Hello,

We supply stroke clinics and want a robotic glove set for hand rehabilitation at home. It has a powered glove that bends and straightens a weak left hand, a second glove for the sound right hand, and a table unit with a touch screen. When the patient closes or opens the sound hand, the weak one must follow. We expect to sell 3,000 sets a year.

Each digit must work alone and with the others. Finger joints should bend at least 70, 80 and 50° from knuckle to tip, and the thumb's two 45 and 60°. Our patients' joints resist with up to 0.25 N·m at 30°. The hand should also hold a 0.3 kg object and close fully within 4 s. If the power fails, every digit must go slack within 2 s, without snapping open.

A helper must be able to fit the glove on a hand that won't open. It may weigh 300 g at most. We will send our jointed test hand: 37 mm between joints, fingers 20 mm wide and 16 mm thick. Wrists run from 155 to 200 mm round.

The unit stands on a bedside shelf 350 mm wide and 330 mm deep, with 190 mm of height. The whole set should stay under 3 kg. It runs from our approved 12 V, 4 A adapter with a 5.5 x 2.1 mm plug, and should draw about 20 W. All five exercises must show on one page, with buttons at least 25 mm wide.

Allow for 40 minutes a day at five strokes a minute, for two years, in heated rooms. IEC 60601-1 applies.

We have machining, sheet metal, printing, casting, plastics and rubber moulding, textile work and electronics assembly, in house or at regular suppliers.

Regards

The designer's answer:

**What the hand asks for**

The joint resistance sets the drive. I need 0.25 N·m at each of fourteen joints: three in each finger and two in the thumb. The object matters less. Shared by five digits, 0.3 kg is 0.59 N at a fingertip. On the 96.5 mm from the knuckle that makes 0.06 N·m. Two years of use are 40 x 5 x 730 = 146,000 strokes.

A clenched hand can't be threaded through rings, so the palm must stay open and only the fingertips and the thumb sit in pockets. That counts against tendons. They need guides on the palm side to bend a finger and a second set to open it, which makes ten cables. A jointed frame with motors needs fourteen pivots in line with the wearer's own, on a glove of 300 g. I choose air: a bellows on the back of each joint pushes it shut under pressure and pulls it open under vacuum. The wearer's joint is the only pivot.

The air supply can't ride on the arm. The pump (305 g) and seven valves of 40 g come to 585 g, so they go in the table unit.

**Torque from a bellows 18 mm across**

One long bellows per finger would bow away from it. I use one per joint, with a coupler between each two held down on the cloth.

The chain can't lie lower than 18.5 mm over the joint: 9.5 mm to the outside of the cloth and 9 mm from the crests to the bellows' axis. I set 20 mm. With 18 mm crests, 12.4 mm roots and a 0.4 mm wall, the effective diameter is 14.8 mm, or 172 mm². I allow 0.003 N·m per degree for the spring of bellows and cloth, so a joint that goes on resisting with 0.25 N·m takes 0.25 + 0.24 = 0.49 N·m at 80°. At 120 kPa the bellows gives 20.6 N, and on 20 mm 0.41 N·m, and that joint would stop at about 54°. I therefore work at 150 kPa, which gives 25.8 N and 0.52 N·m. That leaves 0.43 N·m at 30°, 0.28 at 80° and 0.25 at 90°. Vacuum at 65 kPa pulls back with 0.22 N·m.

Stroke decides the folds. At a right angle the outer crests follow an arc of (20 + 9.75 + 9) x 1.57 = 61 mm, from a stack 19.5 mm long. Fourteen folds have 28 flanks of 2.1 mm with bends of 1.1 mm, so they unfold to 89 mm. The joint takes 41 mm of the 70 mm available.

The bellows is blow moulded, because its slits of about 0.3 mm leave no room for the steel of an injection core. I list it as LDPE, and the grade is critical. My spring allowance assumes a modulus near 20 MPa, and an ordinary LDPE of about 200 MPa would be too stiff to bend. Purchasing must order a very soft, elastomeric polyethylene. The closed folds are also deep for blowing. If the walls thin out, they can be blown open and heat-set closed.

**Holding the chain to cloth**

Each neck goes over an 11.85 mm barb, and an aluminium collar is crimped round it to a 12.4 mm bore. That leaves 0.275 mm for the 0.4 mm wall, a squeeze of 31%. Couplers, inlets and tip plugs are moulded in acetal, which keeps its barbs sharp. They snap into PA6 saddles that are sewn down through needle holes, so a leaking chain can be changed without unpicking the glove.

The blue back is a fabric panel for each joint. Its seams lap by 6 mm, or by 12 mm under the saddles. Between two soles 21 mm of cloth is free, and over a right angle it must grow by about 8 x 1.57 = 12.6 mm, so only a high-stretch fabric will do. The knuckle panels are die-cut; the panels beyond them and the cuff's curved pieces are stretched over heated lasts.

The cuff opens along the palm. Its flap laps 20 mm on a wrist about 199 mm round. The cuff's cloth has a loop face, so the wrist strap hooks on wherever it lands.

**Seven valves for five digits**

Two valves per digit and two for the pump would make a row of 12 x 17 = 204 mm. I use one three-port valve per digit and two for the pump, in 119 mm. At rest a digit lies on the pressure gallery; powered, it lies on the vacuum gallery. To bend one finger, all are first sucked straight. The vacuum is then shut in to hold the others, and that finger goes over to pressure. The price is that digits can't be held at separate part-way angles.

Without power, all digits vent through the pressure gallery and a silencer. A 0.6 mm jet in each digit's port slows that, to keep a fist from snapping open. A relief valve at 180 kPa works without the controller.

The valves sit on one aluminium manifold, 134 x 40 x 24 mm, milled and drilled. Loose tees would add a hose joint at every valve port.

For the pump, fourteen bellows at 80° hold 14 x 172 mm² x 44 mm = 106 cm³, and five tubes of a metre add 63. Filling them to 150 kPa takes about 310 cm³ of free air beyond what they hold. At 11 L/min that is 1.7 s. Flow falls as pressure rises, so I estimate 2.7 to 3.4 s.

**The table unit**

I want the five buttons in one row, which at 25 mm each needs 125 mm plus gaps. A 5 inch panel is about 108 mm wide, so I take a 7 inch one, lit over 154 x 86 mm and leaning 22°. Tub and lid are injection moulded in ABS; 3,000 a year justifies the tools, and they form bosses, lip and screw towers in one shot. Pump, valves and board sit on a bent 1 mm galvanised steel chassis, the pump on rubber mounts. The bezel is laser-cut acrylic.

Five tubes of 6 x 4 mm leave ports at the front, with a colour band for each digit. The two-pole plugs for valves, pump and supply are of different series, so none fits another kind's socket. The seven valve plugs are alike, and the function test must catch a swap among them. The display lead has slack for lifting the lid.

**The glove that leads**

A bend sensor per finger would copy each digit. The brief asks only for open and shut, so six switches in parallel lie under the palm's cover, where the fingertips of a fist land. Their lead is 1.2 m long and plugs in at the rear.

**Assembly and service**

The gloves are sewn first. The chains are crimped in a jig that lines up their keels, leak-tested, and snapped in with the fingers straight. In the unit, feet and ports go into the tub, then the chassis, valve block, pump and board. The lid is screwed on from below. Filter and silencer can be changed with only the lid off.

**Check against the brief**

- Range: the bellows are laid out for 80, 90 and 60°, and 50 and 70° in the thumb. To be tested on a hand that resists. At 80° there is 0.28 N·m against a resistance of 0.25. The spring is a guess and the resistance is known only at 30°, so both must be measured at 80°; if they come out higher, the pressure must rise again, and the times for closing and for going slack must be worked out anew. Nothing holds the middle of a bellows down, so it can arch outward and lose stroke. There are no angle sensors or hard stops. A limp or numb joint can thus be pushed past its range, or pulled backward by the vacuum, so each needs a mechanical stop both ways. How that fits between the saddles, and at what angles it acts, is still to be worked out. The model that follows has neither these stops nor the pocket openings called for below, and it can't be released before they are in.
- 0.25 N·m at 30°: 0.43 calculated. To be tested, and missed with an ordinary LDPE. For straightening, vacuum and spring give 0.22 + 0.09 = 0.31. A joint that goes on resisting with 0.25 would stop about 9° short of straight, so the resistance must be measured there too; if it is that high, the vacuum must be deeper or the bellows wider.
- 0.3 kg grasp: 0.06 N·m needed at the knuckle against 0.28 left at 80° in a limp hand. With the stiffest joints it is 0.31 against 0.43 at 30°, which carries the weight up to about 69°. An object pinched against the thumb needs more, depending on its friction, and that force is still to be worked out for the thumb. To be tested, on the same condition.
- Closing in 4 s: 2.7 to 3.4 s estimated at 150 kPa, to be tested.
- Slack within 2 s, without snapping open: 1.4 to 1.9 s and about 105°/s at first, both estimated at 150 kPa, which leaves little margin. To be tested. If it takes longer, the jets must be wider, but then the hand opens faster; you have yet to tell us what speed counts as snapping.
- Each digit alone or with others: one valve a digit allows it. How long the shut-in vacuum holds the others is to be tested.
- Fitting by a helper: missed. The palm is open, but the finger pockets reach 24.5 mm behind the last joint, so each fingertip of a fist must first be lifted. Each pocket must therefore open along one side and close with hook tape, so that only a flap of cloth has to pass under the fingertip. Where the tape goes is still to be worked out, since the side laps by only 6 mm and bends with the joint, and the thumb's pocket is in two pieces. Whether it holds at full pressure, and at full vacuum, when it lifts the fingertip, is then to be tested.
- Fit: to be tested. The finger cloth is 20 mm wide inside, as the test hand needs, but as little as 17 mm at the laps under the saddles, where the inner layer must stretch. A 155 mm wrist laps about 64 mm, a 200 mm one about 19 mm. The cuff's heel is formed to one size, so small hands are to be tested.
- Glove under 300 g: about 200 g estimated, to be weighed.
- Set under 3 kg: 2.4 kg estimated without your adapter, to be weighed with it.
- Shelf of 350 x 330 x 190 mm: met, at 299 x 279 x 164 mm; the rear plug brings the depth to about 292 mm.
- Supply of 4 A and about 20 W, through a 5.5 x 2.1 mm jack: met. Pump 0.6 A, display 0.25, logic 0.1 and six valves at 0.125 make 1.7 A, or 20.4 W. While the pump starts, at 1.8 A, the sum is 2.9 A.
- Buttons: the screen has room, with 154 / 5 = 30.8 mm for each button of 25 mm and its gap. The page with all five exercises isn't drawn yet.
- Sound hand leads: to be tested, since the fingertips of small and large hands must all land on the switches. It reads a fist as open or shut only.
- 146,000 strokes: to be tested, with the bellows arched, which strains the folds most. The pump runs up to 487 hours for them, and its supplier must be asked whether it lasts.
- Heated rooms: not shown. How warm the unit gets at 20 W must be worked out.
- IEC 60601-1: missed as long as the joints have no stops, and to be tested once they have.

design.py (build123d, millimetres) builds the pieces and their assembly, and ends with product, the parts list, where each made piece names the folder of its shop programs. Its other words: bodies: what moves as one, the first standing still; joins: how the copies of a body hold; joints: a tree, each at 0 in the pose drawn; cables: drawn only; order: each copy with the way it comes from, and how far; show: about six seconds of the product at work; slings: cloth or cord fast to two bodies; yearly: how many are made in a year; spec: the ratings, loads, sizes and flows of such a product; drives: what moves each axis; tools: tool points with their payload. Part 1 of 3:

FILE: design.py
"""Pneumatic hand rehabilitation set: pump unit with touch screen, powered left glove, right mirror glove."""

import math
from functools import cache

from build123d import *


UP = (Align.CENTER, Align.CENTER, Align.MIN)
DOWN = (Align.CENTER, Align.CENTER, Align.MAX)

# ---------------------------------------------------------------- Housing
WALL = 3
CORNER_R, ROOT_R = 2, 0.75  # inside the tub: where two walls meet, and at the roots of ribs and bosses
COVE_H, COVE_SINK, COVE_STEPS = 3, 0.05, 80  # inside the lid, between deck and rear wall, which gives R2 or more
SEAM_Z = 80
FLOOR_Z = 6
DRAFT = 1.0
# An outline: front y, front corner x and y, side bulge, rear corner x and y, rear y, front and rear corner radius.
SEAM = (-141, 111, -98, 25, 135, 108, 138, 60, 60)
# Tub: height, outline, inset of the inner face.
TUB_ROWS = [
    (FLOOR_Z, (-89, 102, -64, 13, 113, 86, 107, 45, 45), 4.6),
    (13, (-99, 105, -71, 16, 119, 91, 116, 55, 50), 4.6),
    (26, (-110, 107, -79, 20, 126, 97, 124, 65, 55), 3.6),
    (42, (-122.5, 109, -87, 22, 131, 102, 131, 70, 58), 3.3),
    (58, (-133, 110, -93, 24, 133.5, 106, 135.5, 68, 60), 3.1),
    (72, (-139.5, 111, -97, 24.7, 134.7, 107.6, 137.4, 62, 60), 3.2),
    (SEAM_Z, SEAM, 3.2),
]
# Lid: height at y = 0, tilt, outline, inset and drop of the inner face, depth of the valley between the raised middle and each shoulder.
LID_ROWS = [
    (SEAM_Z, 0, SEAM, 3.2, 0, 0),
    (85.5, 1, (-138.7, 108.5, -98.5, 25.9, 133.8, 106.7, 136.2, 30, 59), 3, 0.7, 0.8),
    (91, 2.2, (-135, 106.5, -98, 26.1, 132, 105, 134, 15, 58), 2.7, 1.4, 1.8),
    (102, 5.7, (-122, 104.5, -90, 23.8, 126, 100, 127, 12, 52), 2.1, 2.3, 2.4),
    (110, 9.6, (-104, 103.5, -79, 18, 117.5, 96, 119, 11, 42), 1.8, 2.6, 1.6),
    (114, 12.8, (-90, 102.8, -70, 9, 110, 93, 112, 11, 28), 2, 2.8, 0.6),
    (117, 15.6, (-81, 102.3, -64, 3, 104.5, 91, 106.5, 11, 18), 2.3, 3, 0.1),
    (120.3, 18.7, (-73, 101.6, -58.5, 0.7, 102, 89, 101.5, 11, 13), 2.6, 3.2, 0),
]
VALLEY_RUN = 0.05  # how far along the side the valley lies behind the front corner
SCREEN_TILT = 22
SCREEN = Location((0, 10, 130), (SCREEN_TILT, 0, 0))
BEZEL = (-80, 98, -66, 0.2, 98, 80, 90, 9, 9)
BEZEL_T, BEZEL_RIM, BEZEL_PLAY, RECESS = 2, 2.5, 0.4, 0.6
LIT = (154, 86)  # lit area of a 7 inch panel
PANEL = (165, 100, 6.4)  # outline of a 7 inch panel
DECK_T = 2.8
GASKET_T, GASKET_GAP, GASKET_INSET = 1.5, 1, 0.5  # free and squeezed
WINDOW, REBATE, LEDGE_T = (156, 89), (167, 104), 1.2  # the display squeezes its gasket against the ledge between the two
DISPLAY_BACK = BEZEL_T + LEDGE_T + GASKET_GAP + PANEL[2]
DISPLAY_PLUG = (62, 25, -DISPLAY_BACK - 7.6)
DISPLAY_SCREWS = [(x, y) for x in (-89.5, 89.5) for y in (-45, 45)]
LIP_IN, LIP_H, LIP_PLAY = 1.9, 1.8, 0.3
PILOT_D, BOSS_D, SCREW_WEB = 2.3, 6.4, 2.5  # for 2.9 mm tapping screws
TOWERS = [(s * x, y, z) for x, y, z in ((62, -70, 84), (111, 62, 117)) for s in (-1, 1)]  # x, y, top
TOWER_D, TOWER_BORE, LID_PILOT = 11.5, 7.5, 10
FEET = [(s * 96, y) for y in (-47, 74) for s in (-1, 1)]
FOOT_D, FOOT_BOSS_H = 24, 11
CHASSIS_Z, CHASSIS_T, CHASSIS_BOSS_D, CHASSIS_PILOT = 29, 1, 8, 10
CHASSIS_SCREWS = [(s * x, y) for x, y in ((88, -22), (62, 88)) for s in (-1, 1)]
RIB_T, RIB_H = 1.6, 6
VENT, VENT_PITCH, VENT_COUNT, VENT_ROWS = (3, 32), 8, 11, (-46, 33)
PORT_PITCH, PORT_Z, PORT_HOLE, PORT_SEAT_D, PORT_SEAT = 17, 28, 8.2, 15.6, 0.3
PORT_FLANGE, PORT_THREAD = (14, 3.5), 9
PORT_KEY, PORT_KEY_Y, PORT_NOTCH = (2.3, 2.2), -4.3, 2.5  # a key under the flange holds the port while its nut is tightened
PORT_XS = [PORT_PITCH * k for k in range(-2, 3)]
NICHE_Y, NICHE_W, NICHE_TOP, NICHE_T = 121, 92, 66, 2.5
REAR = Location((0, NICHE_Y, 51), (-90 - DRAFT, 0, 0))  # connector face, z outward
SWITCH_X, JACK_X, SOCKET_X = -30, -6, 23
SWITCH_HOLE, JACK_HOLE, SOCKET_HOLE, SOCKET_PITCH = (12.9, 19.2), 8.2, (14.6, 7.4), 28  # KCD1 rocker, 5.5 x 2.1 jack, USB A
USB, USB_GRIP, PLUG_L = (12, 4.5), 0.04, 30  # USB A, with the squeeze of the socket's springs

# ---------------------------------------------------------------- Chassis, air block, pump and board
DECK_Z = CHASSIS_Z + CHASSIS_T
CHASSIS_W, CHASSIS_Y, CHASSIS_R = 204, (-56, 100), 8
FLANGE_Y, FLANGE_H, BEND_R = (-40, 84), 9, 1
CHASSIS_FLAT = CHASSIS_W / 2 - BEND_R - CHASSIS_T
CHASSIS_WINDOW = ((-28, 58), (72, 44))
CLINCH_HOLE, M3_CLEAR, M4_CLEAR = 4.2, 3.4, 4.5
MANIFOLD_Y, MANIFOLD_X, MANIFOLD_W, MANIFOLD_H = -30, (-84, 50), 40, 24
PRESSURE_X, VACUUM_X = -3 * PORT_PITCH, -4 * PORT_PITCH  # the pump's two valves
STATIONS = PORT_XS + [PRESSURE_X, VACUUM_X]
VACUUM_STATIONS = [VACUUM_X] + PORT_XS
MANIFOLD_SCREWS = [(MANIFOLD_X[0] + 4.5, 0), (MANIFOLD_X[1] - 4.5, -0.5)]
GALLERY_Y, GALLERY_Z, OUTLET_Z, DRILL_PAST = 7.5, 17, 7, 2
M5_PORT, M8_PORT, M10_PORT = (5, 0.8, 7), (8, 1.25, 10), (10, 1, 12)  # thread, pitch, depth of the thread
FEED_X, SENSOR_TAP_X = -2.5 * PORT_PITCH, 1.5 * PORT_PITCH
VALVE_PORT_D, VALVE_SCREW_Y, VALVE_TAP, VALVE_DRILL = 2.5, 15, 7.5, 9.5
JET_BORE, JET_L, JET_SINK, JET_TAP = 0.6, 2.5, 0.3, 4
VALVE_BASE, VALVE_COIL, FITTING_HEX = (15, 38, 10), (15, 22, 24), 3
PUMP_AT, PUMP_BLOCK, PUMP_HEAD, PUMP_MOTOR = (3, 76), 40, 32, (36, 61)
PUMP_SCREWS = [(x, y) for x in (-13, 13) for y in (-13, 13)]
PUMP_PORT_Y, PUMP_PORT_ZS, PUMP_PORT_L, PUMP_HOSE_D = -36, (12, 28), 12, 8  # outlet and inlet, for 8 x 5 silicone hose
MOUNTS = [(x, y) for x in (-89, 28) for y in (40, 88)]
MOUNT_D, MOUNT_H, PLATE_T, PLATE_RIM = 10, 15, 1.5, 7
PLATE_WINDOW = ((-53, 66), (52, 36))
BOARD_AT, BOARD, BOARD_R, BOARD_T, STANDOFF_H = (69, 47), (62, 102), 3, 1.6, 8
BOARD_HOLES = [(x, y) for x in (-24, 24) for y in (-46, 46)]
# Sockets and the pressure sensor, from the middle of the board.
DRIVE_SOCKETS = [(-25, -36 + 9 * k) for k in range(8)]
SUPPLY_SOCKET, DISPLAY_SOCKET, MIRROR_SOCKET, SENSOR_AT = (-10.3, 46.2), (25, -11), (25, 4), (8, -42)
# JST series: pitch, and height of the socket. Each two-pole job has a series of its own, so that no lead fits a socket with other pins.
JST = {"PH": (2, 6), "XH": (2.5, 7), "VH": (3.96, 10.9)}
VALVE_SERIES, PUMP_SERIES, SUPPLY_SERIES, SIGNAL_SERIES = "PH", "XH", "VH", "XH"

# ---------------------------------------------------------------- Powered glove
# x across the hand toward the thumb, y toward the palm, z toward the fingertips; origin at the middle knuckle.
HAND = Pos(-112, -243, 232) * Rot(0, 0, 13) * Rot(0, -4, 0)
CLOTH = 1.5
PITCH, LEVER = 37, 20  # joint to joint; joint to the axis of the bellows
FINGER_W, FINGER_R, WEB_W = 23, 9.5, 30  # over the cloth: width, half depth, width at the web
LONG_TIP, SHORT_TIP, GRIP = 22, 16, 0.15
# Every seam of the blue cloth is lapped: by one allowance, or under a saddle by two, where the bar tacks go through both layers
ALLOWANCE, JOGGLE = 6, 3
PANEL_END, LAP_END = PITCH / 2 + ALLOWANCE, ALLOWANCE - PITCH / 2  # from the panel's joint
SKIRT = ALLOWANCE / 2  # back and pocket each run so far past the finger's side
SHINGLE = -3  # the roll that lays each knuckle panel's edge over the next
# Knuckle, splay, tilt toward the palm, roll, and the range of each joint.
DIGITS = {
    "index": ((31, 0, -8), 12, 0, SHINGLE, (80, 90, 60)),
    "middle": ((-0.5, 0, 0), 7.5, 0, SHINGLE, (80, 90, 60)),
    "ring": ((-29.5, 0, -4), 0, 0, SHINGLE, (80, 90, 60)),
    "little": ((-50, 8, -42), -9, 0, -10, (80, 90, 60)),
    "thumb": ((49, 24, -49), 16, 32, 68, (50, 70)),
}
WEBBED, LONG, SHORT = ["index", "middle", "ring"], ["index", "middle"], ["ring", "little", "thumb"]
BLUE_Z, FLAP_Z, CUFF_Z, WRIST_Z, HEM_Z = -49, -55, -74, -100, -163
YOKE_X = ((-35.6, 32), (-40.8, 33.5))  # left and right, at its lower and its upper edge; it lies under the cuff and the knuckle panels
ROOT_Z = CUFF_Z - ALLOWANCE  # yoke, little finger and thumb end here, inside the cuff
LITTLE_ROLLS = (102, 90)  # the little finger's panel runs in under the palm flap on one side, and behind the yoke on the other
THUMB_POCKET_Z = -8
WRIST_X, WRIST_R = (-45, 31), 24.5
WRIST_Y, SIDE_Y = WRIST_R - FINGER_R, 12  # the wrist's middle, and the side seams
# The cuff opens along the palm, where the flap from the little finger's side laps over the thumb's side: its lift, and their two ends
LAP, LAP_X = CLOTH + 0.1, (10, -10)
LAP_R = WRIST_R + LAP / 2
PALM_SLOPE = 0.3
CUFF_ROWS = [(WRIST_Z, *WRIST_X, 23, 23), (ROOT_Z, -56.8, 52.3, 25, 36), (CUFF_Z, -57.5, 54, 25, 38), (FLAP_Z, -60, 54, 17, 40)]  # on the palm: z, left, right, and their corners
# On the back it laps the roots of little finger, yoke and thumb. At the lap's lower and upper edge: from the left seam to the flat, and on to the right seam.
CUFF_RIMS = [
    ([(-56.6, 5), (-52.6, -0.9), (-45, -3.2), (-39.5, -3.3), (-35.5, -5), (-32, -7.7), (-26, -FINGER_R)], [(29, -FINGER_R), (34, -10), (39, -10.4), (45, -8.6), (49.2, -4), (52, 5)]),
    ([(-57.3, 5), (-53.4, -0.7), (-46, -3), (-40.5, -3.3), (-36.3, -5), (-32.8, -7.7), (-26, -FINGER_R)], [(29, -FINGER_R), (35, -8.7), (40.5, -7.2), (46, -5.4), (50.3, -0.8), (53, 6)]),
]
PATCH, PATCH_R, PATCH_RIM = (18, 30, 1), 3, 5  # hook tape, and the strap beyond it
STRAP_Z, STRAP_WRAP, STRAP_CORNER = (-161, -121), (60, 115), 8  # the wrist strap, on the palm side
STRAP_FOLD_X, STRAP_FOLD_Z = (44, 62), -20
# Thumb strap, x, z and corner radius: on the back from the fold's right end round to its left end, and likewise on the palm.
STRAP_BACK = [(62, -33, 30), (26, -121, 15), (-5, -108, 15), (13, -66, 30), (34, -37, 30)]
STRAP_PALM = [(44, -29, 10), (26, -46, 30), (5, -108, 12), (-22, -99, 12), (-2, -46, 30), (17, -28, 20), (39, -21, 4)]
STRAP_PATCHES = ((16, -87, 23), (-3, -84, 19))  # on the back and on the palm: x, z, lean
BELLOWS_D, BELLOWS_L = 18, 19.5
BELLOWS_ROOT, BELLOWS_WALL, FOLDS = 12.4, 0.4, 14  # the folds have stroke to spare over a joint at a right angle
FOLD_BEND, NECK_L = 0.15, 2.75  # the inner radius of a fold, and the necks under the collars
COLLAR_D, COLLAR_BORE, COLLAR_L = 14.1, 12.4, 2.4  # as crimped, which squeezes the neck by 30%
COLLAR_TUBE = (15, 13.4)  # as cut: it passes the neck where the barb's ridge swells that to 13.2
NECK_END, FOLD_PITCH = BELLOWS_L / 2 + NECK_L, (BELLOWS_L - BELLOWS_WALL) / (FOLDS - 0.5)
LINK_L = PITCH - 2 * NECK_END
LINK_BORE, LINK_CORE, RIB_D, RIB_PITCH, FLANGE_D, FLANGE_T = 5, 8.8, 10.6, 3.1, 13.6, 1.2
BARB_D, BARB_RIDGE, BARB_TIP, BARB_L, BARB_BORE = 11.85, 12.4, 10.8, 4.4, 8.6
INLET_D, INLET_T = 16, 3.5
INLET_END = LINK_L / 2 - FLANGE_T + INLET_T
TUBE_D, TUBE_BORE, NIPPLE_D, NIPPLE_RIDGE, NIPPLE_BORE, NIPPLE_L = 6, 4, 4.5, 5.1, 2.7, 8  # 6 x 4 tube
PLUG_GROOVE, PLUG_HEAD, PLUG_HEAD_D, PLUG_BORE = 8.3, 1.5, 12, 6
LEDGE_Y, HOOK_X, HOOK_H, HOOK_PLAY, LEDGE_PLAY = -1, 4.6, 2.3, 0.2, 0.4  # the ledges in the ribs, and the saddle's hooks over them
KEEL_W, KEEL_Y = 7.4, 4.9  # the flat that lies on the saddle's web, and so turns both ledges under their hooks
SADDLE_W, SADDLE_WALL, SADDLE_PLAY, SADDLE_L = 13.4, 1.3, 0.1, 16
CLIP_L, COLLAR_ROOM = LINK_L - 2 * FLANGE_T - 0.3, COLLAR_D / 2 + 0.15
SOLE_Y, SOLE_W, SOLE_T = LEVER - FINGER_R, 20, 1
NEEDLE_D, NEEDLE_X, NEEDLE_PITCH = 1.3, 8.2, 3.6  # holes for the bar tacks
TIP_BLOCK_L, TIP_BLOCK_H, TIP_CLIP_L = 16, 4.4, PLUG_GROOVE - 0.3
SADDLE_HOLES = [(s * NEEDLE_X, k * NEEDLE_PITCH) for s in (-1, 1) for k in (-1, 0, 1)]
TIP_HOLES = [(s * x, z) for s in (-1, 1) for x, z in (*[(NEEDLE_X, (TIP_CLIP_L + k * NEEDLE_PITCH) / 2) for k in (-1, 1)], (NEEDLE_PITCH / 2, TIP_BLOCK_L - NEEDLE_PITCH))]
BAND_D, BAND_L = 7.6, 25
SLEEVE_D = 17
THREAD_D, STITCH_INSET, HEM_STITCH = 0.6, 1.5, 6  # the rows of stitches: from the edge of a tape, and above the hem

# ---------------------------------------------------------------- Mirror glove
MIRROR = Pos(172, 140, 0) * Rot(0, 0, 10)
MIRROR_R, MIRROR_Z = 13, (38, 162)
MIRROR_LEFT, MIRROR_RIGHT = (-29, -35), (44, 53.5)  # at the wrist and at the fingers
GUSSET_Z, GUSSET_FOOT, GUSSET_LEAN, GUSSET_L = 114, (-5, 43), 33, 83
GUSSET_FLAP = [(-44, 124), (-34, GUSSET_Z)]
SLOT_XS, SLOT_W, SLOT_L = (-11, 12.5, 35), 6, 24
KEYHOLE_AT, KEYHOLE_D, KEYHOLE_BINDING = (5, 96), 27, 7
SLIT_X = (-1, 7)  # from the keyhole to the hem, under the tab
TAB_X, TAB_Z, BINDING_W, BINDING_T = (-9, 47), (MIRROR_Z[0], 86), 5, 1
TAB_R = (TAB_Z[1] - TAB_Z[0]) / 2
LOOP_PATCH_AT, LOOP_PATCH = (20, 63), (24, 36, CLOTH - PATCH[2])
HEM_LEFT = -21
PAD_AT, PAD, PAD_R, PAD_COVER = (10, 96), (46, 64, 4), 16, 1  # on the palm
SENSOR_BOARD, SENSOR_BOARD_R, SENSOR_BOARD_T = (36, 30), 4, 1.0
SENSOR_Z, SENSOR_LEAD_X, LEAD_SLOT = 92, 14, 3.5  # where the fingertips of a fist land
MIRROR_LEAD = 1200  # from the rear socket round the unit to the wearer's hand


def sin(degrees):
    return math.sin(math.radians(degrees))


def cos(degrees):
    return math.cos(math.radians(degrees))


def tan(degrees):
    return math.tan(math.radians(degrees))


def between(ends, stations, at):
    """The value at a station, on the straight line through two others."""
    return ends[0] + (ends[1] - ends[0]) * (at - stations[0]) / (stations[1] - stations[0])


def rounded(corners):
    """A polygon of (x, y) or (x, y, corner radius)."""
    with BuildSketch() as sketch:
        with BuildLine():
            Polyline(*[c[:2] for c in corners], close=True)
        make_face()
        for x, y, r in (c for c in corners if len(c) > 2):
            fillet(sketch.vertices().sort_by_distance((x, y, 0))[0], r)
    return sketch.sketch


def turned(profile):
    """A solid of revolution about z from (radius, z) or (radius, z, corner radius)."""
    with BuildPart() as part:
        with BuildSketch(Plane.XZ):
            add(rounded(profile))
        revolve(axis=Axis.Z)
    return part.part


def post(x, y, z0, z1, d0, d1):
    """An upright cone."""
    return Solid.make_cone(d0 / 2, d1 / 2, z1 - z0, Plane((x, y, z0)))


def drafted(d, length, degrees=DRAFT):
    return d + 2 * length * tan(degrees)


# ================================================================ Housing
def bowed(outline, inset=0.0, tilt=0.0):
    """Four arcs with round corners; its y sizes hold in plan when it lies at that tilt."""
    front, fx, fy, bulge, rx, ry, rear, front_r, rear_r = outline
    front, fy, ry, rear = (y / cos(tilt) for y in (front, fy, ry, rear))
    with BuildSketch() as plan:
        with BuildLine():
            ThreePointArc((-fx, fy), (0, front), (fx, fy))
            SagittaArc((fx, fy), (rx, ry), -bulge)
            ThreePointArc((rx, ry), (0, rear), (-rx, ry))
            SagittaArc((-rx, ry), (-fx, fy), -bulge)
        make_face()
        fillet(plan.vertices().group_by(Axis.Y)[0], front_r)
        fillet([v for v in plan.vertices() if abs(v.Y - ry) < 1e-6], rear_r)
    with BuildSketch() as sketch:
        with BuildLine():
            for arc in plan.edges():
                ThreePointArc(*[arc @ t + (arc.arc_center - arc @ t) * (inset / arc.radius) for t in (0, 0.5, 1)])
        make_face()
    return sketch.sketch


def niche(wall):
    """The recess in the tub's rear that gives the connectors a flat face; wall moves it inward."""
    top, half = NICHE_TOP + wall, NICHE_W / 2 + wall
    with BuildPart() as part:
        for z in (0, top + 3):
            y = NICHE_Y - wall / cos(DRAFT) + (z - REAR.position.Z) * tan(DRAFT)
            width = drafted(2 * half, top - z, 3)
            with BuildSketch(Plane.XY.offset(z)):
                add(rounded([(-width / 2, y, 5 + wall), (width / 2, y, 5 + wall), (drafted(width, 60) / 2, y + 60), (-drafted(width, 60) / 2, y + 60)]))
        loft(ruled=True)
        split(bisect_by=Plane(Location((0, NICHE_Y, top), (DRAFT, 0, 0))), keep=Keep.BOTTOM)
    return part.part


@cache
def tub_loft(inner):
    with BuildPart() as part:
        for z, outline, inset in TUB_ROWS:
            with BuildSketch(Plane.XY.offset(z)):
                add(bowed(outline, inset * inner))
        loft()
    return part.part


@cache
def port_seats():
    """For each air port: its place on the outer seat, with z outward, and the wall between the two seats."""
    seats = []
    for x in PORT_XS:
        hits = tub_loft(False).find_intersection_points(Axis((x, -200, PORT_Z), (0, 1, 0)))
        point, normal = min(hits, key=lambda hit: hit[0].Y)
        inside = min((hit[0] - point).length for hit in tub_loft(True).find_intersection_points(Axis(point, -normal)))
        seats.append((Plane(point - normal * PORT_SEAT, x_dir=Vector(0, 0, 1).cross(normal), z_dir=normal).location, inside - PORT_SEAT - 0.1))
    return seats


@cache
def tub_skin():
    with BuildPart() as part:
        add(tub_loft(False))
        add(niche(0), mode=Mode.SUBTRACT)
        with Locations(*[place for place, _ in port_seats()]):
            Cylinder(PORT_SEAT_D / 2 - 0.5, 2, align=UP, mode=Mode.SUBTRACT)
    return part.part


@cache
def tub_room():
    """The tub's inside, less all that stands in it, and the space above its rim."""
    floor = FLOOR_Z + WALL
    with BuildPart() as part:
        add(tub_loft(True))
        split(bisect_by=Plane.XY.offset(floor))
        fillet(part.faces().sort_by(Axis.Z)[0].edges(), CORNER_R)
        add(niche(NICHE_T), mode=Mode.SUBTRACT)
        fillet(part.edges(Select.NEW), CORNER_R)
        with BuildSketch(Plane.XY.offset(SEAM_Z - LIP_H - LIP_PLAY)):
            add(bowed(SEAM, LIP_IN - LIP_PLAY))
        extrude(amount=LIP_H + LIP_PLAY)
        with Locations((0, 0, SEAM_Z)):
            Box(380, 360, 60, align=UP)
        with Locations(*[place * Pos(0, 0, -wall) for place, wall in port_seats()]):
            Cylinder(PORT_SEAT_D / 2, 2, align=DOWN)
        for x, y, top in TOWERS:
            add(post(x, y, FLOOR_Z, top, drafted(TOWER_D, top - FLOOR_Z), TOWER_D), mode=Mode.SUBTRACT)
        for x, y in FEET:
            add(post(x, y, FLOOR_Z, FLOOR_Z + FOOT_BOSS_H, drafted(BOSS_D, FOOT_BOSS_H), BOSS_D), mode=Mode.SUBTRACT)
        for x, y in CHASSIS_SCREWS[1::2]:
            with BuildSketch(Plane.XY.offset(floor)):
                with Locations((0, y)):
                    Rectangle(2 * x, RIB_T)
            extrude(amount=RIB_H, taper=DRAFT, mode=Mode.SUBTRACT)
        for x, y in CHASSIS_SCREWS:
            add(post(x, y, FLOOR_Z, CHASSIS_Z, drafted(CHASSIS_BOSS_D, CHASSIS_Z - FLOOR_Z), CHASSIS_BOSS_D), mode=Mode.SUBTRACT)
            add(post(x, y, CHASSIS_Z - CHASSIS_PILOT, CHASSIS_Z, PILOT_D - 0.1, PILOT_D + 0.1))
        fillet(part.faces().filter_by(Plane.XY).sort_by(Axis.Z)[0].inner_wires().edges(), ROOT_R)
    return part.part


@cache
def tub_holes():
    """What is cored from below: screw towers, the feet's pilot holes, the chassis' bosses, vents."""
    with BuildPart() as part:
        for x, y, top in TOWERS:
            add(post(x, y, 0, top - SCREW_WEB, drafted(TOWER_BORE, top - SCREW_WEB), TOWER_BORE))
            with Locations((x, y, top)):
                Cylinder(M3_CLEAR / 2, SCREW_WEB, align=DOWN)
        for x, y in FEET:
            add(post(x, y, 0, FLOOR_Z + FOOT_BOSS_H - 2, PILOT_D + 0.2, PILOT_D - 0.1))
        for x, y in CHASSIS_SCREWS:
            add(post(x, y, 0, CHASSIS_Z - CHASSIS_PILOT - 1.5, drafted(M3_CLEAR, CHASSIS_Z - CHASSIS_PILOT), M3_CLEAR))
        with BuildSketch(Plane.XY.offset(FLOOR_Z - 1)):
            with Locations(*[(0, y) for y in VENT_ROWS]):
                with GridLocations(VENT_PITCH, 0, VENT_COUNT, 1):
                    SlotOverall(VENT[1], VENT[0], rotation=90)
        extrude(amount=WALL + 1, taper=3)
    return part.part


def rear_holes(reach):
    """Openings for the switch, the jack and the mirror socket, from the inner face to reach outside the outer one."""
    with BuildPart() as part:
        with BuildSketch(Plane(REAR).offset(-NICHE_T)):
            with Locations((SWITCH_X, 0)):
                Rectangle(*SWITCH_HOLE)
            with Locations((JACK_X, 0)):
                Circle(JACK_HOLE / 2)
            with Locations((SOCKET_X, 0)):
                RectangleRounded(*SOCKET_HOLE, 0.8)
                with GridLocations(SOCKET_PITCH, 0, 2, 1):
                    Circle(M3_CLEAR / 2)
        extrude(amount=NICHE_T + reach, dir=(0, 1, 0))
    return part.part


def make_tub():
    with BuildPart() as part:
        add(tub_skin())
        for x, y, top in TOWERS:
            add(post(x, y, SEAM_Z, top, drafted(TOWER_D, top - SEAM_Z), TOWER_D))
        add(tub_room(), mode=Mode.SUBTRACT)
        add(tub_holes(), mode=Mode.SUBTRACT)
        add(rear_holes(1), mode=Mode.SUBTRACT)
        with Locations(*[place for place, _ in port_seats()]):
            Cylinder(PORT_HOLE / 2, 12, mode=Mode.SUBTRACT)
            with Locations((0, PORT_KEY_Y)):
                Cylinder(PORT_NOTCH / 2, 12, mode=Mode.SUBTRACT)
    return part.part


def creased(outline, depth):
    """The outline with each side drawn in behind its front corner, so that the middle stands proud of the shoulders."""
    edges = []
    for arc in outline.edges():
        if (arc @ 0).Y * (arc @ 1).Y > 0:
            edges.append(arc)
            continue
        side = arc if (arc @ 0).Y < 0 else Edge.make_three_point_arc(arc @ 1, arc @ 0.5, arc @ 0)
        valley = side @ VALLEY_RUN + (arc.arc_center - side @ VALLEY_RUN) * (depth / arc.radius)
        edges += [Edge.make_tangent_arc(side @ 0, side % 0, valley), Edge.make_three_point_arc(valley, side @ 0.5, side @ 1)]
    return Face(Wire(edges))


def lid_loft(inner):
    sections = [Location((0, 0, z - drop * inner), (tilt, 0, 0)) * creased(bowed(outline, inset * inner, tilt), valley) for z, tilt, outline, inset, drop, valley in LID_ROWS]
    deck = SCREEN * Pos(0, 0, -BEZEL_T - DECK_T if inner else RECESS - BEZEL_T) * creased(bowed(BEZEL, 0.5 if inner else -BEZEL_RIM), 0)
    with BuildPart() as part:
        loft([*sections, deck])
    return part.part


@cache
def lid_skin():
    with BuildPart() as part:
        add(lid_loft(False))
        with BuildSketch(Plane(SCREEN).offset(-BEZEL_T)):
            add(bowed(BEZEL, -BEZEL_PLAY))
        extrude(amount=BEZEL_T, mode=Mode.SUBTRACT)
    return part.part


@cache
def display_boss():
    """It leans to stand upright in the mould, and is oblong, so that its hole stays inside it; z = 0 lies on the display's board."""
    high = DISPLAY_BACK - BEZEL_T - DECK_T
    lean = high * tan(SCREEN_TILT)
    with BuildPart() as part:
        for z in (0, high + 1):
            with BuildSketch(Plane.XY.offset(z)):
                with Locations((0, z * tan(SCREEN_TILT) - lean / 2)):
                    SlotCenterToCenter(lean, drafted(BOSS_D, z, 2), rotation=90)
        loft(ruled=True)
    return part.part


def lid_cove(room):
    """Rounds the corner between the deck and the steep rear wall; its flanks die into both."""
    rim, up = Wire(room.faces().filter_by(GeomType.PLANE).sort_by(Axis.Z)[-1].edges().sort_by(Axis.Y)[-3:]), Plane(SCREEN).z_dir
    with BuildPart() as part:
        for k in range(COVE_STEPS + 1):
            spot, out = rim @ (k / COVE_STEPS), (rim % (k / COVE_STEPS)).cross(up)
            out *= math.copysign(1, out.dot(spot - SCREEN.position))
            wall = min((hit - spot for hit, _ in room.find_intersection_points(Axis(spot - up * COVE_H, out))), key=lambda run: run.length)
            top, foot = (-wall.length, COVE_SINK), (wall.dot(out) + 2 * COVE_SINK, -COVE_H)
            with BuildSketch(Plane(spot, x_dir=out, z_dir=out.cross(up))):
                with BuildLine():
                    TangentArc(top, foot, tangent=(1, 0))
                    Polyline(foot, (WALL, WALL), top)
                make_face()
        loft()
    return part.part


@cache
def lid_room():
    with BuildPart() as part:
        add(lid_loft(True))
        add(lid_cove(part.part), mode=Mode.SUBTRACT)
        for x, y, z in TOWERS:
            add(post(x, y, z, z + 25, BOSS_D, drafted(BOSS_D, 25)), mode=Mode.SUBTRACT)
            add(post(x, y, z, z + LID_PILOT, PILOT_D + 0.1, PILOT_D - 0.1))
        with Locations(*[SCREEN * Pos(x, y, -DISPLAY_BACK) for x, y in DISPLAY_SCREWS]):
            add(display_boss(), mode=Mode.SUBTRACT)
    return part.part


def lid_lip():
    with BuildPart() as part:
        with BuildSketch(Plane.XY.offset(SEAM_Z)):
            add(bowed(SEAM, LIP_IN))
            add(bowed(SEAM, LID_ROWS[0][3]), mode=Mode.SUBTRACT)
        extrude(amount=-LIP_H)
    return part.part


def lid_window():
    """The display's rebate and the opening in its ledge; their walls open by the screen's tilt, to draw from the core."""
    depth = 2 * DECK_T
    with BuildPart() as part:
        for (wide, high), top in ((REBATE, LEDGE_T), (WINDOW, -RECESS)):
            for down in (0, depth):
                with BuildSketch(Plane(SCREEN).offset(-BEZEL_T - top - down)):
                    RectangleRounded(drafted(wide, down), drafted(high, down, SCREEN_TILT + DRAFT), 2)
            loft(ruled=True)
    return part.part


def make_lid():
    with BuildPart() as part:
        add(lid_skin())
        add(lid_room(), mode=Mode.SUBTRACT)
        add(lid_lip())
        add(lid_window(), mode=Mode.SUBTRACT)
        with Locations(*[SCREEN * Pos(x, y, -BEZEL_T) for x, y in DISPLAY_SCREWS]):
            Hole(PILOT_D / 2, DISPLAY_BACK)
    return part.part


def make_bezel():
    with BuildPart() as part:
        with BuildSketch():
            add(bowed(BEZEL))
            RectangleRounded(*LIT, 1, mode=Mode.SUBTRACT)
        extrude(amount=BEZEL_T)
    return part.part


def make_screen_gasket():
    with BuildPart() as part:
        with BuildSketch():
            RectangleRounded(PANEL[0] - 2 * GASKET_INSET, PANEL[1] - 2 * GASKET_INSET, 1)
            RectangleRounded(LIT[0] + 2 * GASKET_INSET, LIT[1] + 2 * GASKET_INSET, 1, mode=Mode.SUBTRACT)
        extrude(amount=GASKET_T)
    return part.part


def make_foot():
    """z = 0 lies on the tub."""
    r, seat = FOOT_D / 2, TOWER_BORE / 2
    return turned([(M3_CLEAR / 2, 0), (r, 0), (r - 1, -FLOOR_Z, 1.5), (seat, -FLOOR_Z), (seat - 0.2, -SCREW_WEB), (M3_CLEAR / 2, -SCREW_WEB)])


def nipple(z, way):
    """The outline of a barb for 6 x 4 tube, from its root at z to its tip."""
    return [(NIPPLE_D / 2, z, 0.5), (NIPPLE_D / 2, z + way * (NIPPLE_L - 3.5)), (NIPPLE_RIDGE / 2, z + way * (NIPPLE_L - 3.5)), (TUBE_BORE / 2, z + way * NIPPLE_L)]


def port_outline():
    d, high = PORT_FLANGE
    return [*nipple(-PORT_THREAD, -1)[::-1], (3.3, -PORT_THREAD), (4, 0.7 - PORT_THREAD), (4, 0), (d / 2, 0), (d / 2, high, 3), *nipple(high, 1)]


def port_bore():
    return [(NIPPLE_BORE / 2 + 0.1, PORT_FLANGE[1] + NIPPLE_L), (NIPPLE_BORE / 2 - 0.05, 0), (NIPPLE_BORE / 2 + 0.1, -PORT_THREAD - NIPPLE_L)]


def make_air_port():
    """Bulkhead nipple, M8; z = 0 lies on the tub."""
    with BuildPart() as part:
        add(turned(port_outline() + port_bore()))
        with Locations((0, PORT_KEY_Y)):
            Cylinder(PORT_KEY[0] / 2, PORT_KEY[1], align=DOWN)
    return part.part


# ================================================================ Chassis and air block
def chassis_holes():
    """x, y, diameter."""
    return (
        [(x, y, M3_CLEAR + 0.4) for x, y in CHASSIS_SCREWS]
        + [(x, y, M4_CLEAR) for x, y in MOUNTS]
        + [(x, MANIFOLD_Y + y, CLINCH_HOLE) for x, y in MANIFOLD_SCREWS]
        + [(BOARD_AT[0] + x, BOARD_AT[1] + y, CLINCH_HOLE) for x, y in BOARD_HOLES]
    )


def chassis_deck():
    with BuildSketch() as sketch:
        with Locations((0, sum(CHASSIS_Y) / 2)):
            RectangleRounded(2 * CHASSIS_FLAT, CHASSIS_Y[1] - CHASSIS_Y[0], CHASSIS_R)
        with Locations(CHASSIS_WINDOW[0]):
            RectangleRounded(*CHASSIS_WINDOW[1], CHASSIS_R, mode=Mode.SUBTRACT)
        for x, y, d in chassis_holes():
            with Locations((x, y)):
                Circle(d / 2, mode=Mode.SUBTRACT)
    return sketch.sketch


def make_chassis():
    """z = 0 is its underside; a flange is turned down on each side."""
    with BuildPart() as part:
        with BuildSketch():
            add(chassis_deck())
        extrude(amount=CHASSIS_T)
        out, foot = CHASSIS_W / 2, CHASSIS_T - FLANGE_H
        with BuildSketch(Plane.XZ.offset(-FLANGE_Y[1])):
            add(rounded([(CHASSIS_FLAT - 1, CHASSIS_T), (out, CHASSIS_T, BEND_R + CHASSIS_T), (out, foot), (out - CHASSIS_T, foot), (out - CHASSIS_T, 0, BEND_R), (CHASSIS_FLAT - 1, 0)]))
            mirror(about=Plane.YZ)
        extrude(amount=FLANGE_Y[1] - FLANGE_Y[0], dir=(0, -1, 0))
    return part.part


def plate_outline():
    xs, ys = zip(*MOUNTS)
    return [(x, y, PLATE_RIM) for x, y in ((min(xs) - PLATE_RIM, min(ys) - PLATE_RIM), (max(xs) + PLATE_RIM, min(ys) - PLATE_RIM), (max(xs) + PLATE_RIM, max(ys) + PLATE_RIM), (min(xs) - PLATE_RIM, max(ys) + PLATE_RIM))]


def plate_holes():
    return [(x, y, M4_CLEAR) for x, y in MOUNTS] + [(PUMP_AT[0] + x, PUMP_AT[1] + y, M3_CLEAR) for x, y in PUMP_SCREWS]


def make_pump_plate():
    with BuildPart() as part:
        with BuildSketch():
            add(rounded(plate_outline()))
            with Locations(PLATE_WINDOW[0]):
                RectangleRounded(*PLATE_WINDOW[1], PLATE_RIM, mode=Mode.SUBTRACT)
            for x, y, d in plate_holes():
                with Locations((x, y)):
                    Circle(d / 2, mode=Mode.SUBTRACT)
        extrude(amount=PLATE_T)
    return part.part


def tap_drill(d, pitch):
    return round(d - pitch, 1)


def drilled(d, depth, thread=0, thread_depth=0):
    """A drilled hole down from z = 0, with the drill's point and its thread."""
    mouth = [(thread / 2, 0), (thread / 2, -thread_depth), (d / 2, -thread_depth)] if thread else [(d / 2, 0)]
    return turned([(0, 0), *mouth, (d / 2, -depth), (0, -depth - d / 2 / tan(59))])


def side_port(x, side, z, to_y):
    """On the manifold's front (-1) or rear (1): its place with z outward, its thread, and how deep it is drilled."""
    return Location((x, side * MANIFOLD_W / 2, z), (-90 * side, 0, 0)), M5_PORT, MANIFOLD_W / 2 - side * to_y


def end_port(end, y, to_x, thread=M8_PORT):
    """On its left (0) or right (1) end, likewise."""
    return Location((MANIFOLD_X[end], y, GALLERY_Z), (0, 180 * end - 90, 0)), thread, abs(to_x - MANIFOLD_X[end])


OUTLETS = [side_port(x, -1, OUTLET_Z, DRILL_PAST) for x in PORT_XS]
BLOCK_PORTS = {
    # The pressure gallery, at the rear, ends under the pressure valve.
    "relief": end_port(1, GALLERY_Y, PRESSURE_X - DRILL_PAST, M10_PORT),
    "feed": side_port(FEED_X, 1, GALLERY_Z, GALLERY_Y),
    "sensor": side_port(SENSOR_TAP_X, 1, GALLERY_Z, GALLERY_Y),
    "exhaust": side_port(PRESSURE_X, -1, OUTLET_Z, DRILL_PAST),
    # The vacuum gallery, at the front, is drilled from both ends.
    "breaker": end_port(0, -GALLERY_Y, sum(MANIFOLD_X) / 2 + 1),
    "plug": end_port(1, -GALLERY_Y, sum(MANIFOLD_X) / 2 - 1),
    "intake": end_port(0, GALLERY_Y, VACUUM_X + DRILL_PAST),
    "suction": side_port(VACUUM_X, 1, OUTLET_Z, -DRILL_PAST),
}


# Each valve joins its middle port to its rear port at rest, and to its front port when powered:
#   a digit lies on the pressure gallery, or powered on the vacuum gallery;
#   the pump's inlet lies on the filter, or with the vacuum valve powered on the vacuum gallery;
#   the pump feeds the pressure gallery, which is open to the silencer until the pressure valve, whose front port is blind, is powered.
# To bend one digit, all are sucked straight; then the vacuum valve drops, which shuts the vacuum in and so holds the others, and that digit alone goes over to pressure.
# The controller sets the pace: it ramps the pressure with the pump and the pressure valve, and vents a digit before it lays it on the vacuum.
# Without power every digit vents through its jet, the pressure gallery and the silencer.
def make_manifold():
    with BuildPart() as part:
        with Locations((sum(MANIFOLD_X) / 2, 0, 0)):
            Box(MANIFOLD_X[1] - MANIFOLD_X[0], MANIFOLD_W, MANIFOLD_H, align=UP)
        for place, (d, pitch, thread_depth), depth in (*BLOCK_PORTS.values(), *OUTLETS):
            with Locations(place):
                add(drilled(tap_drill(d, pitch), depth, d, thread_depth), mode=Mode.SUBTRACT)
        with Locations(*[(x, 0, MANIFOLD_H) for x in STATIONS]):
            add(drilled(VALVE_PORT_D, MANIFOLD_H - OUTLET_Z), mode=Mode.SUBTRACT)
            with GridLocations(0, 2 * VALVE_SCREW_Y, 1, 2):
                add(drilled(VALVE_PORT_D, VALVE_DRILL, 3, VALVE_TAP), mode=Mode.SUBTRACT)
        with Locations(*[(x, GALLERY_Y, MANIFOLD_H) for x in STATIONS], *[(x, -GALLERY_Y, MANIFOLD_H) for x in VACUUM_STATIONS]):
            add(drilled(VALVE_PORT_D, MANIFOLD_H - GALLERY_Z), mode=Mode.SUBTRACT)
        with Locations(*[(x, 0, MANIFOLD_H) for x in PORT_XS]):
            add(drilled(VALVE_PORT_D, MANIFOLD_H - OUTLET_Z, 3, JET_TAP), mode=Mode.SUBTRACT)
        with Locations(*[(x, y, MANIFOLD_H) for x, y in MANIFOLD_SCREWS]):
            Hole(M3_CLEAR / 2)
    return part.part


def make_control_board():
    with BuildPart() as part:
        with BuildSketch():
            RectangleRounded(*BOARD, BOARD_R)
            with Locations(*BOARD_HOLES):
                Circle(1.6, mode=Mode.SUBTRACT)
        extrude(amount=BOARD_T)
    return part.part


# ================================================================ Bought parts
def make_pan_screw(d, length, head_d, head_h):
    with BuildPart() as part:
        Cylinder(head_d / 2, head_h, align=UP)
        fillet(part.edges().sort_by(Axis.Z)[-1], head_h / 2)
        Cylinder(d / 2, length, align=DOWN)
        with BuildSketch(Plane.XY.offset(head_h)):
            Rectangle(d, d / 5)
            Rectangle(d / 5, d)
        extrude(amount=-head_h / 2, mode=Mode.SUBTRACT)
    return part.part


def make_thin_nut():
    with BuildPart() as part:
        with BuildSketch():
            RegularPolygon(6.5, 6, major_radius=False, rotation=30)
            Circle(4, mode=Mode.SUBTRACT)
        extrude(amount=4)
    return part.part


def make_clinch_nut():
    return turned([(1.5, -0.9), (CLINCH_HOLE / 2, -0.9), (CLINCH_HOLE / 2, 0), (3.15, 0), (3.15, 1.5), (1.5, 1.5)])


def make_standoff():
    return turned([(1.5, 0), (CLINCH_HOLE / 2, 0), (CLINCH_HOLE / 2, STANDOFF_H), (1.5, STANDOFF_H)])


def make_pump_mount():
    r = MOUNT_D / 2
    return turned([(2, 0), (r, 0), (r, 3), (r - 1, MOUNT_H / 2, 3), (r, MOUNT_H - 3), (r, MOUNT_H), (2, MOUNT_H), (2, MOUNT_H - 5.5), (0, MOUNT_H - 5.5), (0, 5.5), (2, 5.5)])


def make_pump_head():
    """Eccentric housing, diaphragm head and its two ports."""
    half = PUMP_BLOCK / 2
    with BuildPart() as part:
        Box(PUMP_BLOCK, PUMP_BLOCK, PUMP_BLOCK, align=UP)
        fillet(part.edges().filter_by(Axis.Y), 2)
        for start, length, side in ((0, 7, PUMP_BLOCK - 1), (7, 18, PUMP_BLOCK - 2), (25, PUMP_HEAD - 27, PUMP_BLOCK - 1)):
            with BuildSketch(Plane.XZ.offset(half + start)):
                with Locations((0, half)):
                    RectangleRounded(side, side, 4)
            extrude(amount=length)
        with BuildSketch(Plane.XZ.offset(half + PUMP_HEAD - 2)):
            with Locations((0, half)):
                with GridLocations(30, 30, 2, 2):
                    Circle(2.8)
        extrude(amount=2)
        with Locations(*[Location((1 - half, PUMP_PORT_Y, z), (0, -90, 0)) for z in PUMP_PORT_ZS]):
            Cylinder(5, 4, align=UP)
            Cylinder(3.25, PUMP_PORT_L + 1, align=UP)
            Cylinder(1.75, PUMP_PORT_L + 1, align=UP, mode=Mode.SUBTRACT)
        with Locations(*PUMP_SCREWS):
            Cylinder(1.5, 7, align=UP, mode=Mode.SUBTRACT)
    return part.part


def make_pump_motor():
    d, length = PUMP_MOTOR
    with BuildPart() as part:
        Cylinder(d / 2, length - 5, align=UP)
        fillet(part.edges().sort_by(Axis.Z)[-1], 1.5)
        with Locations((0, 0, length - 5)):
            Cylinder(5, 3, align=UP)
            with GridLocations(0, 24, 1, 2):
                Box(3, 0.8, 5, align=UP)
    return part.part


def make_valve():
    with BuildPart() as part:
        Box(*VALVE_BASE, align=UP)
        with Locations((0, 0, VALVE_BASE[2])):
            Box(*VALVE_COIL, align=UP)
        fillet(part.edges().filter_by(Axis.Z), 1.5)
        with GridLocations(0, 2 * VALVE_SCREW_Y, 1, 2):
            Cylinder(M3_CLEAR / 2, VALVE_BASE[2], align=UP, mode=Mode.SUBTRACT)
        with GridLocations(0, GALLERY_Y, 1, 3):
            Cylinder(1, 4, align=UP, mode=Mode.SUBTRACT)
    return part.part


def make_fitting(thread, flats, body, bore=0):
    """A hexagon on a thread, and above it the body's outline."""
    with BuildPart() as part:
        with BuildSketch():
            RegularPolygon(flats / 2, 6, major_radius=False)
        extrude(amount=FITTING_HEX)
        Cylinder(thread / 2, thread, align=DOWN)
        add(turned([(0, FITTING_HEX), *body, (0, body[-1][1])]))
        if bore:
            Cylinder(bore / 2, 60, mode=Mode.SUBTRACT)
    return part.part


def make_jet():
    with BuildPart() as part:
        Cylinder(1.5, JET_L, align=DOWN)
        Cylinder(JET_BORE / 2, JET_L, align=DOWN, mode=Mode.SUBTRACT)
        with BuildSketch():
            RegularPolygon(0.75, 6, major_radius=False)
        extrude(amount=-1.5, mode=Mode.SUBTRACT)
    return part.part


def make_switch():
    with BuildPart() as part:
        Box(15, 21, 2, align=UP)
        Box(12.7, 19, 11, align=DOWN)
        with BuildSketch(Plane.YZ):
            Polygon((-8.3, 2), (8.3, 2), (8.3, 5), (0, 3.2), (-8.3, 3), align=None)
        extrude(amount=5, both=True)
        with BuildSketch(Plane.YZ):
            Polygon((9.5, -NICHE_T), (9.5, -8), (10.1, -NICHE_T), align=None)
            mirror(about=Plane.YZ)
        extrude(amount=3, both=True)
        with Locations((0, 0, -11)):
            with GridLocations(0, 7, 1, 2):
                Box(4.8, 0.8, 6, align=DOWN)
    return part.part


def make_jack():
    return turned([(0, -13), (3.25, -13), (3.25, -8), (4, -8), (4, 0), (5, 0), (5, 2), (2.85, 2), (2.85, -7), (1, -7), (1, 0.5), (0, 0.5)])


def make_mirror_socket():
    """z = 0 lies on the inner face of the wall."""
    with BuildPart() as part:
        with BuildSketch():
            SlotOverall(SOCKET_PITCH + 9, 11)
        extrude(amount=-7)
        Box(18, 10, 19, align=DOWN)
        Box(USB[0] + 2, USB[1] + 2.4, NICHE_T, align=UP)
        with Locations((0, 0, NICHE_T)):
            Box(*USB, 9.5, align=DOWN, mode=Mode.SUBTRACT)
        with GridLocations(SOCKET_PITCH, 0, 2, 1):
            Cylinder(1.5, 7, align=DOWN, mode=Mode.SUBTRACT)
    return part.part


def make_mirror_plug():
    with BuildPart() as part:
        with BuildSketch(Plane.XY.offset(2.5)):
            RectangleRounded(16, 8, 2.5)
        extrude(amount=18)
        add(post(0, 0, 20.5, PLUG_L, 7, 5))
        with Locations((0, 0, 2.5)):
            Box(USB[0], USB[1] + USB_GRIP, 12, align=DOWN)
    return part.part


def make_display_panel():
    with BuildPart() as part:
        Box(*PANEL, align=UP)
    return part.part


def make_display_board():
    """z = 0 lies on the back of the panel."""
    with BuildPart() as part:
        with BuildSketch():
            RectangleRounded(188, 104, 4)
            with Locations(*DISPLAY_SCREWS):
                Circle(M3_CLEAR / 2, mode=Mode.SUBTRACT)
        extrude(amount=-BOARD_T)
        with Locations((*DISPLAY_PLUG[:2], -BOARD_T)):
            Box(8, 14, 6, align=DOWN)
        with Locations((0, 10, -BOARD_T)):
            Box(16, 16, 1.5, align=DOWN)
    return part.part

# ================================================================ Actuator chains
def bellows_skin(inset, bottom, top):
    """All that the bellows' outer face encloses, or by inset a face under it; its necks end at bottom and top."""
    root, crest, folds = BELLOWS_ROOT / 2 - inset, BELLOWS_D / 2 - inset, []
    for k in range(2 * FOLDS):
        z = (k + 0.5 - FOLDS) * FOLD_PITCH / 2 + (-1) ** k * (inset - BELLOWS_WALL / 2)
        folds += [(root, z, FOLD_BEND + inset), (crest, z, FOLD_BEND + BELLOWS_WALL - inset)][::(-1) ** k]
    return turned([(0, bottom), (root, bottom), *folds, (root, top), (0, top)])


def make_bellows():
    """At rest, which is its length with the digit straight."""
    with BuildPart() as part:
        add(bellows_skin(0, -NECK_END, NECK_END))
        add(bellows_skin(BELLOWS_WALL, -NECK_END - 1, NECK_END + 1), mode=Mode.SUBTRACT)
    return part.part


def make_collar(d=COLLAR_D, bore=COLLAR_BORE):
    with BuildPart() as part:
        with BuildSketch():
            Circle(d / 2)
            Circle(bore / 2, mode=Mode.SUBTRACT)
        extrude(amount=COLLAR_L / 2, both=True)
    return part.part


def barb(z):
    """The outline of a flange and of the barb in a bellows' neck, upward from the flange's face at z."""
    ridge = z + NECK_L + BELLOWS_WALL
    return [(FLANGE_D / 2, z - FLANGE_T), (FLANGE_D / 2, z), (BARB_D / 2, z), (BARB_D / 2, ridge), (BARB_RIDGE / 2, ridge), (BARB_TIP / 2, z + BARB_L)]


def ribs():
    """The outline between two flanges: three round ribs that the saddle grips."""
    core, half = LINK_CORE / 2, LINK_L / 2 - FLANGE_T
    points = [(core, -half)]
    for z in (-RIB_PITCH, 0, RIB_PITCH):
        points += [(core, z - 1), (RIB_D / 2, z - 1, 0.6), (RIB_D / 2, z + 1, 0.6), (core, z + 1)]
    return points + [(core, half)]


def notched(profile, z0, z1):
    """A turned piece with a square ledge on each side for the saddle's hooks, and a keel for its web."""
    with BuildPart() as part:
        add(turned(profile))
        with BuildSketch(Plane.XY.offset(z0)):
            with Locations((0, KEEL_Y)):
                Rectangle(KEEL_W, KEEL_Y - PLUG_BORE / 2, align=(Align.CENTER, Align.MAX))
        extrude(amount=z1 - z0)
        with BuildSketch(Plane.XY.offset(z0)):
            with Locations((HOOK_X - HOOK_PLAY, LEDGE_Y)):
                Rectangle(RIB_D, RIB_D, align=(Align.MIN, Align.MAX))
            mirror(about=Plane.YZ)
            with Locations((0, KEEL_Y)):
                Rectangle(RIB_D, RIB_D, align=(Align.CENTER, Align.MIN))
        extrude(amount=z1 - z0, dir=(0, 0, 1), mode=Mode.SUBTRACT)
    return part.part


def barb_bore(z, bore):
    """The outline of the hollow in a barb on a flange's face at z, from its mouth down to the bore."""
    return [(BARB_BORE / 2 + 0.1, z + BARB_L), (BARB_BORE / 2, z + 1.2), (bore / 2, z)]


def coupler_bore():
    half = barb_bore(LINK_L / 2, LINK_BORE + 0.2)
    return half + [(LINK_BORE / 2, 0)] + [(r, -z) for r, z in half[::-1]]


def make_coupler():
    return notched([(r, -z) for r, z in barb(LINK_L / 2)[::-1]] + ribs() + barb(LINK_L / 2) + coupler_bore(), FLANGE_T - LINK_L / 2, LINK_L / 2 - FLANGE_T)


def inlet_bore():
    return barb_bore(LINK_L / 2, LINK_BORE + 0.2) + [(LINK_BORE / 2 - 0.05, 2 - INLET_END), (NIPPLE_BORE / 2, 2 - INLET_END), (NIPPLE_BORE / 2 + 0.1, -INLET_END - NIPPLE_L)]


def make_inlet():
    flange = [(INLET_D / 2, -INLET_END, 2), (INLET_D / 2, INLET_T - INLET_END, 0.6)]
    return notched(nipple(-INLET_END, -1)[::-1] + flange + ribs() + barb(LINK_L / 2) + inlet_bore(), FLANGE_T - LINK_L / 2, LINK_L / 2 - FLANGE_T)


def plug_bore():
    floor = FLANGE_T + PLUG_GROOVE - 0.5
    return [(0, floor), (PLUG_BORE / 2 - 0.3, floor)] + [(r, -z) for r, z in barb_bore(0, PLUG_BORE - 0.3)[::-1]]


def make_tip_plug():
    """z = 0 lies on the end of the last bellows."""
    head = FLANGE_T + PLUG_GROOVE
    knob = [(RIB_D / 2, FLANGE_T), (RIB_D / 2, head), (PLUG_HEAD_D / 2, head), (PLUG_HEAD_D / 2, head + PLUG_HEAD, 0.8), (0, head + PLUG_HEAD)]
    return notched([(r, -z) for r, z in barb(0)[::-1]] + knob + plug_bore(), FLANGE_T, head)


def clip(shrink):
    """Two hooks, a web for the keel to lie on, a window under it, and the sole with its sewing wings; shrink is the draft."""
    out, inner, tip, web = SADDLE_W / 2 - shrink, RIB_D / 2 + SADDLE_PLAY + shrink, HOOK_X + shrink, KEEL_Y + SADDLE_PLAY
    hook, top = LEDGE_Y - LEDGE_PLAY - shrink, LEDGE_Y - LEDGE_PLAY - HOOK_H + shrink
    wing = [(SOLE_W / 2 - shrink, SOLE_Y - shrink, 0.3), (SOLE_W / 2 - shrink, SOLE_Y - SOLE_T + shrink, 0.3), (out, SOLE_Y - SOLE_T + shrink, 0.4)]
    half = wing + [(out, top, 0.4), (inner + 0.2, top), (tip, hook - 0.5), (tip, hook), (inner, hook), (inner, web + shrink, 0.8)]
    with BuildSketch() as sketch:
        add(rounded(half + [(-x, *rest) for x, *rest in half[::-1]]))
        with Locations((0, (web + SOLE_Y) / 2)):
            RectangleRounded(2 * inner, SOLE_Y - web - 2 * (SADDLE_WALL - shrink), 0.8, mode=Mode.SUBTRACT)
    return sketch.sketch


def needle_places(holes):
    """On the sole, with z toward the cloth."""
    return [Location((x, SOLE_Y, z), (-90, 0, 0)) for x, z in holes]


def make_saddle():
    """The chain runs along z; the sole lies toward +y, and runs on under both collars."""
    with BuildPart() as part:
        for z in (0, SADDLE_L / 2):
            with BuildSketch(Plane.XY.offset(z)):
                add(clip(z * tan(0.6)))
        loft(ruled=True)
        with BuildSketch(Plane.YZ):
            add(rounded([(-RIB_D, CLIP_L / 2), (COLLAR_ROOM, CLIP_L / 2, 0.3), (COLLAR_ROOM + 1, SADDLE_L), (-RIB_D, SADDLE_L)]))
        extrude(amount=SOLE_W, both=True, mode=Mode.SUBTRACT)
        mirror(about=Plane.XY)
        with Locations(*needle_places(SADDLE_HOLES)):
            Hole(NEEDLE_D / 2)
    return part.part


def make_tip_saddle():
    """A clip for the tip plug, and a hollow block toward the fingertip; both are tacked to the cloth."""
    with BuildPart() as part:
        for z in (0, TIP_CLIP_L):
            with BuildSketch(Plane.XY.offset(z)):
                add(clip(z * tan(0.6)))
        loft(ruled=True)
        with BuildSketch():
            with Locations((0, SOLE_Y - TIP_BLOCK_H / 2)):
                Rectangle(SADDLE_W, TIP_BLOCK_H)
        extrude(amount=TIP_BLOCK_L, taper=0.5)
        with BuildSketch():
            with Locations((0, SOLE_Y - TIP_BLOCK_H / 2)):
                Rectangle(SADDLE_W - 2 * SADDLE_WALL, TIP_BLOCK_H - 2 * SADDLE_WALL)
        extrude(amount=TIP_BLOCK_L - SADDLE_WALL, taper=0.5, mode=Mode.SUBTRACT)
        with Locations(*needle_places(TIP_HOLES)):
            Hole(NEEDLE_D / 2)
    return part.part


def make_band():
    with BuildPart() as part:
        with BuildSketch():
            Circle(BAND_D / 2)
            Circle(TUBE_D / 2, mode=Mode.SUBTRACT)
        extrude(amount=BAND_L / 2, both=True)
    return part.part


# ================================================================ Cloth of the powered glove
def rolled_section(left, right, r, rolls, legs, t):
    """A flat at y = -r whose sides roll toward +y about y = 0, each by its angle, and run straight on by their legs; left and right are taken over the rolls."""
    a, b = left + r * bool(rolls[0]), right - r * bool(rolls[1])
    with BuildSketch() as sketch:
        with BuildLine():
            ends = []
            for radius in (r, r - t):
                Line((a, -radius), (b, -radius))
                for x, side, roll, leg in zip((a, b), (-1, 1), rolls, legs):
                    arc = [(x + side * radius * sin(roll * k), -radius * cos(roll * k)) for k in (0, 0.5, 1)]
                    ends.append((arc[-1][0] + side * leg * cos(roll), arc[-1][1] + leg * sin(roll)))
                    if roll:
                        ThreePointArc(*arc)
                    if leg:
                        Line(arc[-1], ends[-1])
            Line(ends[0], ends[2])
            Line(ends[1], ends[3])
        make_face()
    return sketch.sketch


def make_panel(zs, lefts, rights, rolls=(90, 90), legs=(0, 0), r=FINGER_R, t=CLOTH):
    """A cloth panel along z with rolled sides."""
    with BuildPart() as part:
        for z, left, right in zip(zs, lefts, rights):
            with BuildSketch(Plane.XY.offset(z)):
                add(rolled_section(left, right, r, rolls, legs, t))
        loft(ruled=True)
    return part.part


def make_wrap(zs, sides, radii, ends):
    """A strip along z with its flat on y = 0, whose sides roll right round toward +y and run back to their ends."""
    with BuildPart() as part:
        with BuildSketch(Plane.XY.offset(zs[0])):
            with BuildLine():
                for inset in (0, CLOTH):
                    Line((sides[0] + radii[0], inset), (sides[1] - radii[1], inset))
                for side, x, r, end in zip((-1, 1), sides, radii, ends):
                    centre = x - side * r
                    Polyline((centre, 2 * r), (end, 2 * r), (end, 2 * r - CLOTH), (centre, 2 * r - CLOTH))
                    for inset in (0, CLOTH):
                        ThreePointArc((centre, inset), (x - side * inset, r), (centre, 2 * r - inset))
            make_face()
        extrude(amount=zs[1] - zs[0], dir=(0, 0, 1))
    return part.part


def digit_frame(digit):
    """On the hand: origin at the knuckle, z along the digit, +y the way it bends."""
    at, splay, tilt, roll, _ = DIGITS[digit]
    return Pos(*at) * Rot(0, splay, 0) * Rot(-tilt, 0, 0) * Rot(0, 0, roll)


def shared_edge(digit, other, zs):
    """Where this knuckle panel's edge lies in its frame, at each z: half an allowance past the line midway to the other digit."""
    to_digit = digit_frame(digit).inverse()
    ends = [(to_digit * Pos(((digit_frame(digit) * Pos(0, -FINGER_R, z)).position + (digit_frame(other) * Pos(0, -FINGER_R, z)).position) / 2)).position for z in (-PITCH, PITCH)]
    return [between([p.X for p in ends], [p.Z for p in ends], z) + math.copysign(ALLOWANCE / 2, ends[0].X) for z in zs]


def knuckle_panel(digit):
    """Its sizes, with its lower end drawn past the edge that cuts it, and that edge's height on the hand."""
    zs = (-55, PANEL_END)
    outer, plain = [FINGER_W / 2 + 0.5, WEB_W / 2], dict(zs=zs, lefts=[-FINGER_W / 2] * 2, rights=[FINGER_W / 2] * 2)
    sizes = {
        "index": lambda: dict(zs=zs, lefts=shared_edge("index", "middle", zs), rights=outer, rolls=(0, 90)),
        "middle": lambda: dict(zs=zs, lefts=shared_edge("middle", "ring", zs), rights=shared_edge("middle", "index", zs), rolls=(0, 0)),
        "ring": lambda: dict(zs=zs, lefts=[-w for w in outer], rights=shared_edge("ring", "middle", zs), rolls=(90, 0)),
        "little": lambda: dict(**plain, rolls=LITTLE_ROLLS, legs=(ALLOWANCE, 0)),
        "thumb": lambda: dict(**plain, legs=(SKIRT, SKIRT)),
    }[digit]()
    return sizes, BLUE_Z if digit in WEBBED else ROOT_Z


def seam_plane(digit):
    return Plane(digit_frame(digit).inverse() * Pos(0, 0, knuckle_panel(digit)[1]))


def make_knuckle_panel(digit):
    with BuildPart() as part:
        add(make_panel(**knuckle_panel(digit)[0]))
        split(bisect_by=seam_plane(digit))
    return part.part
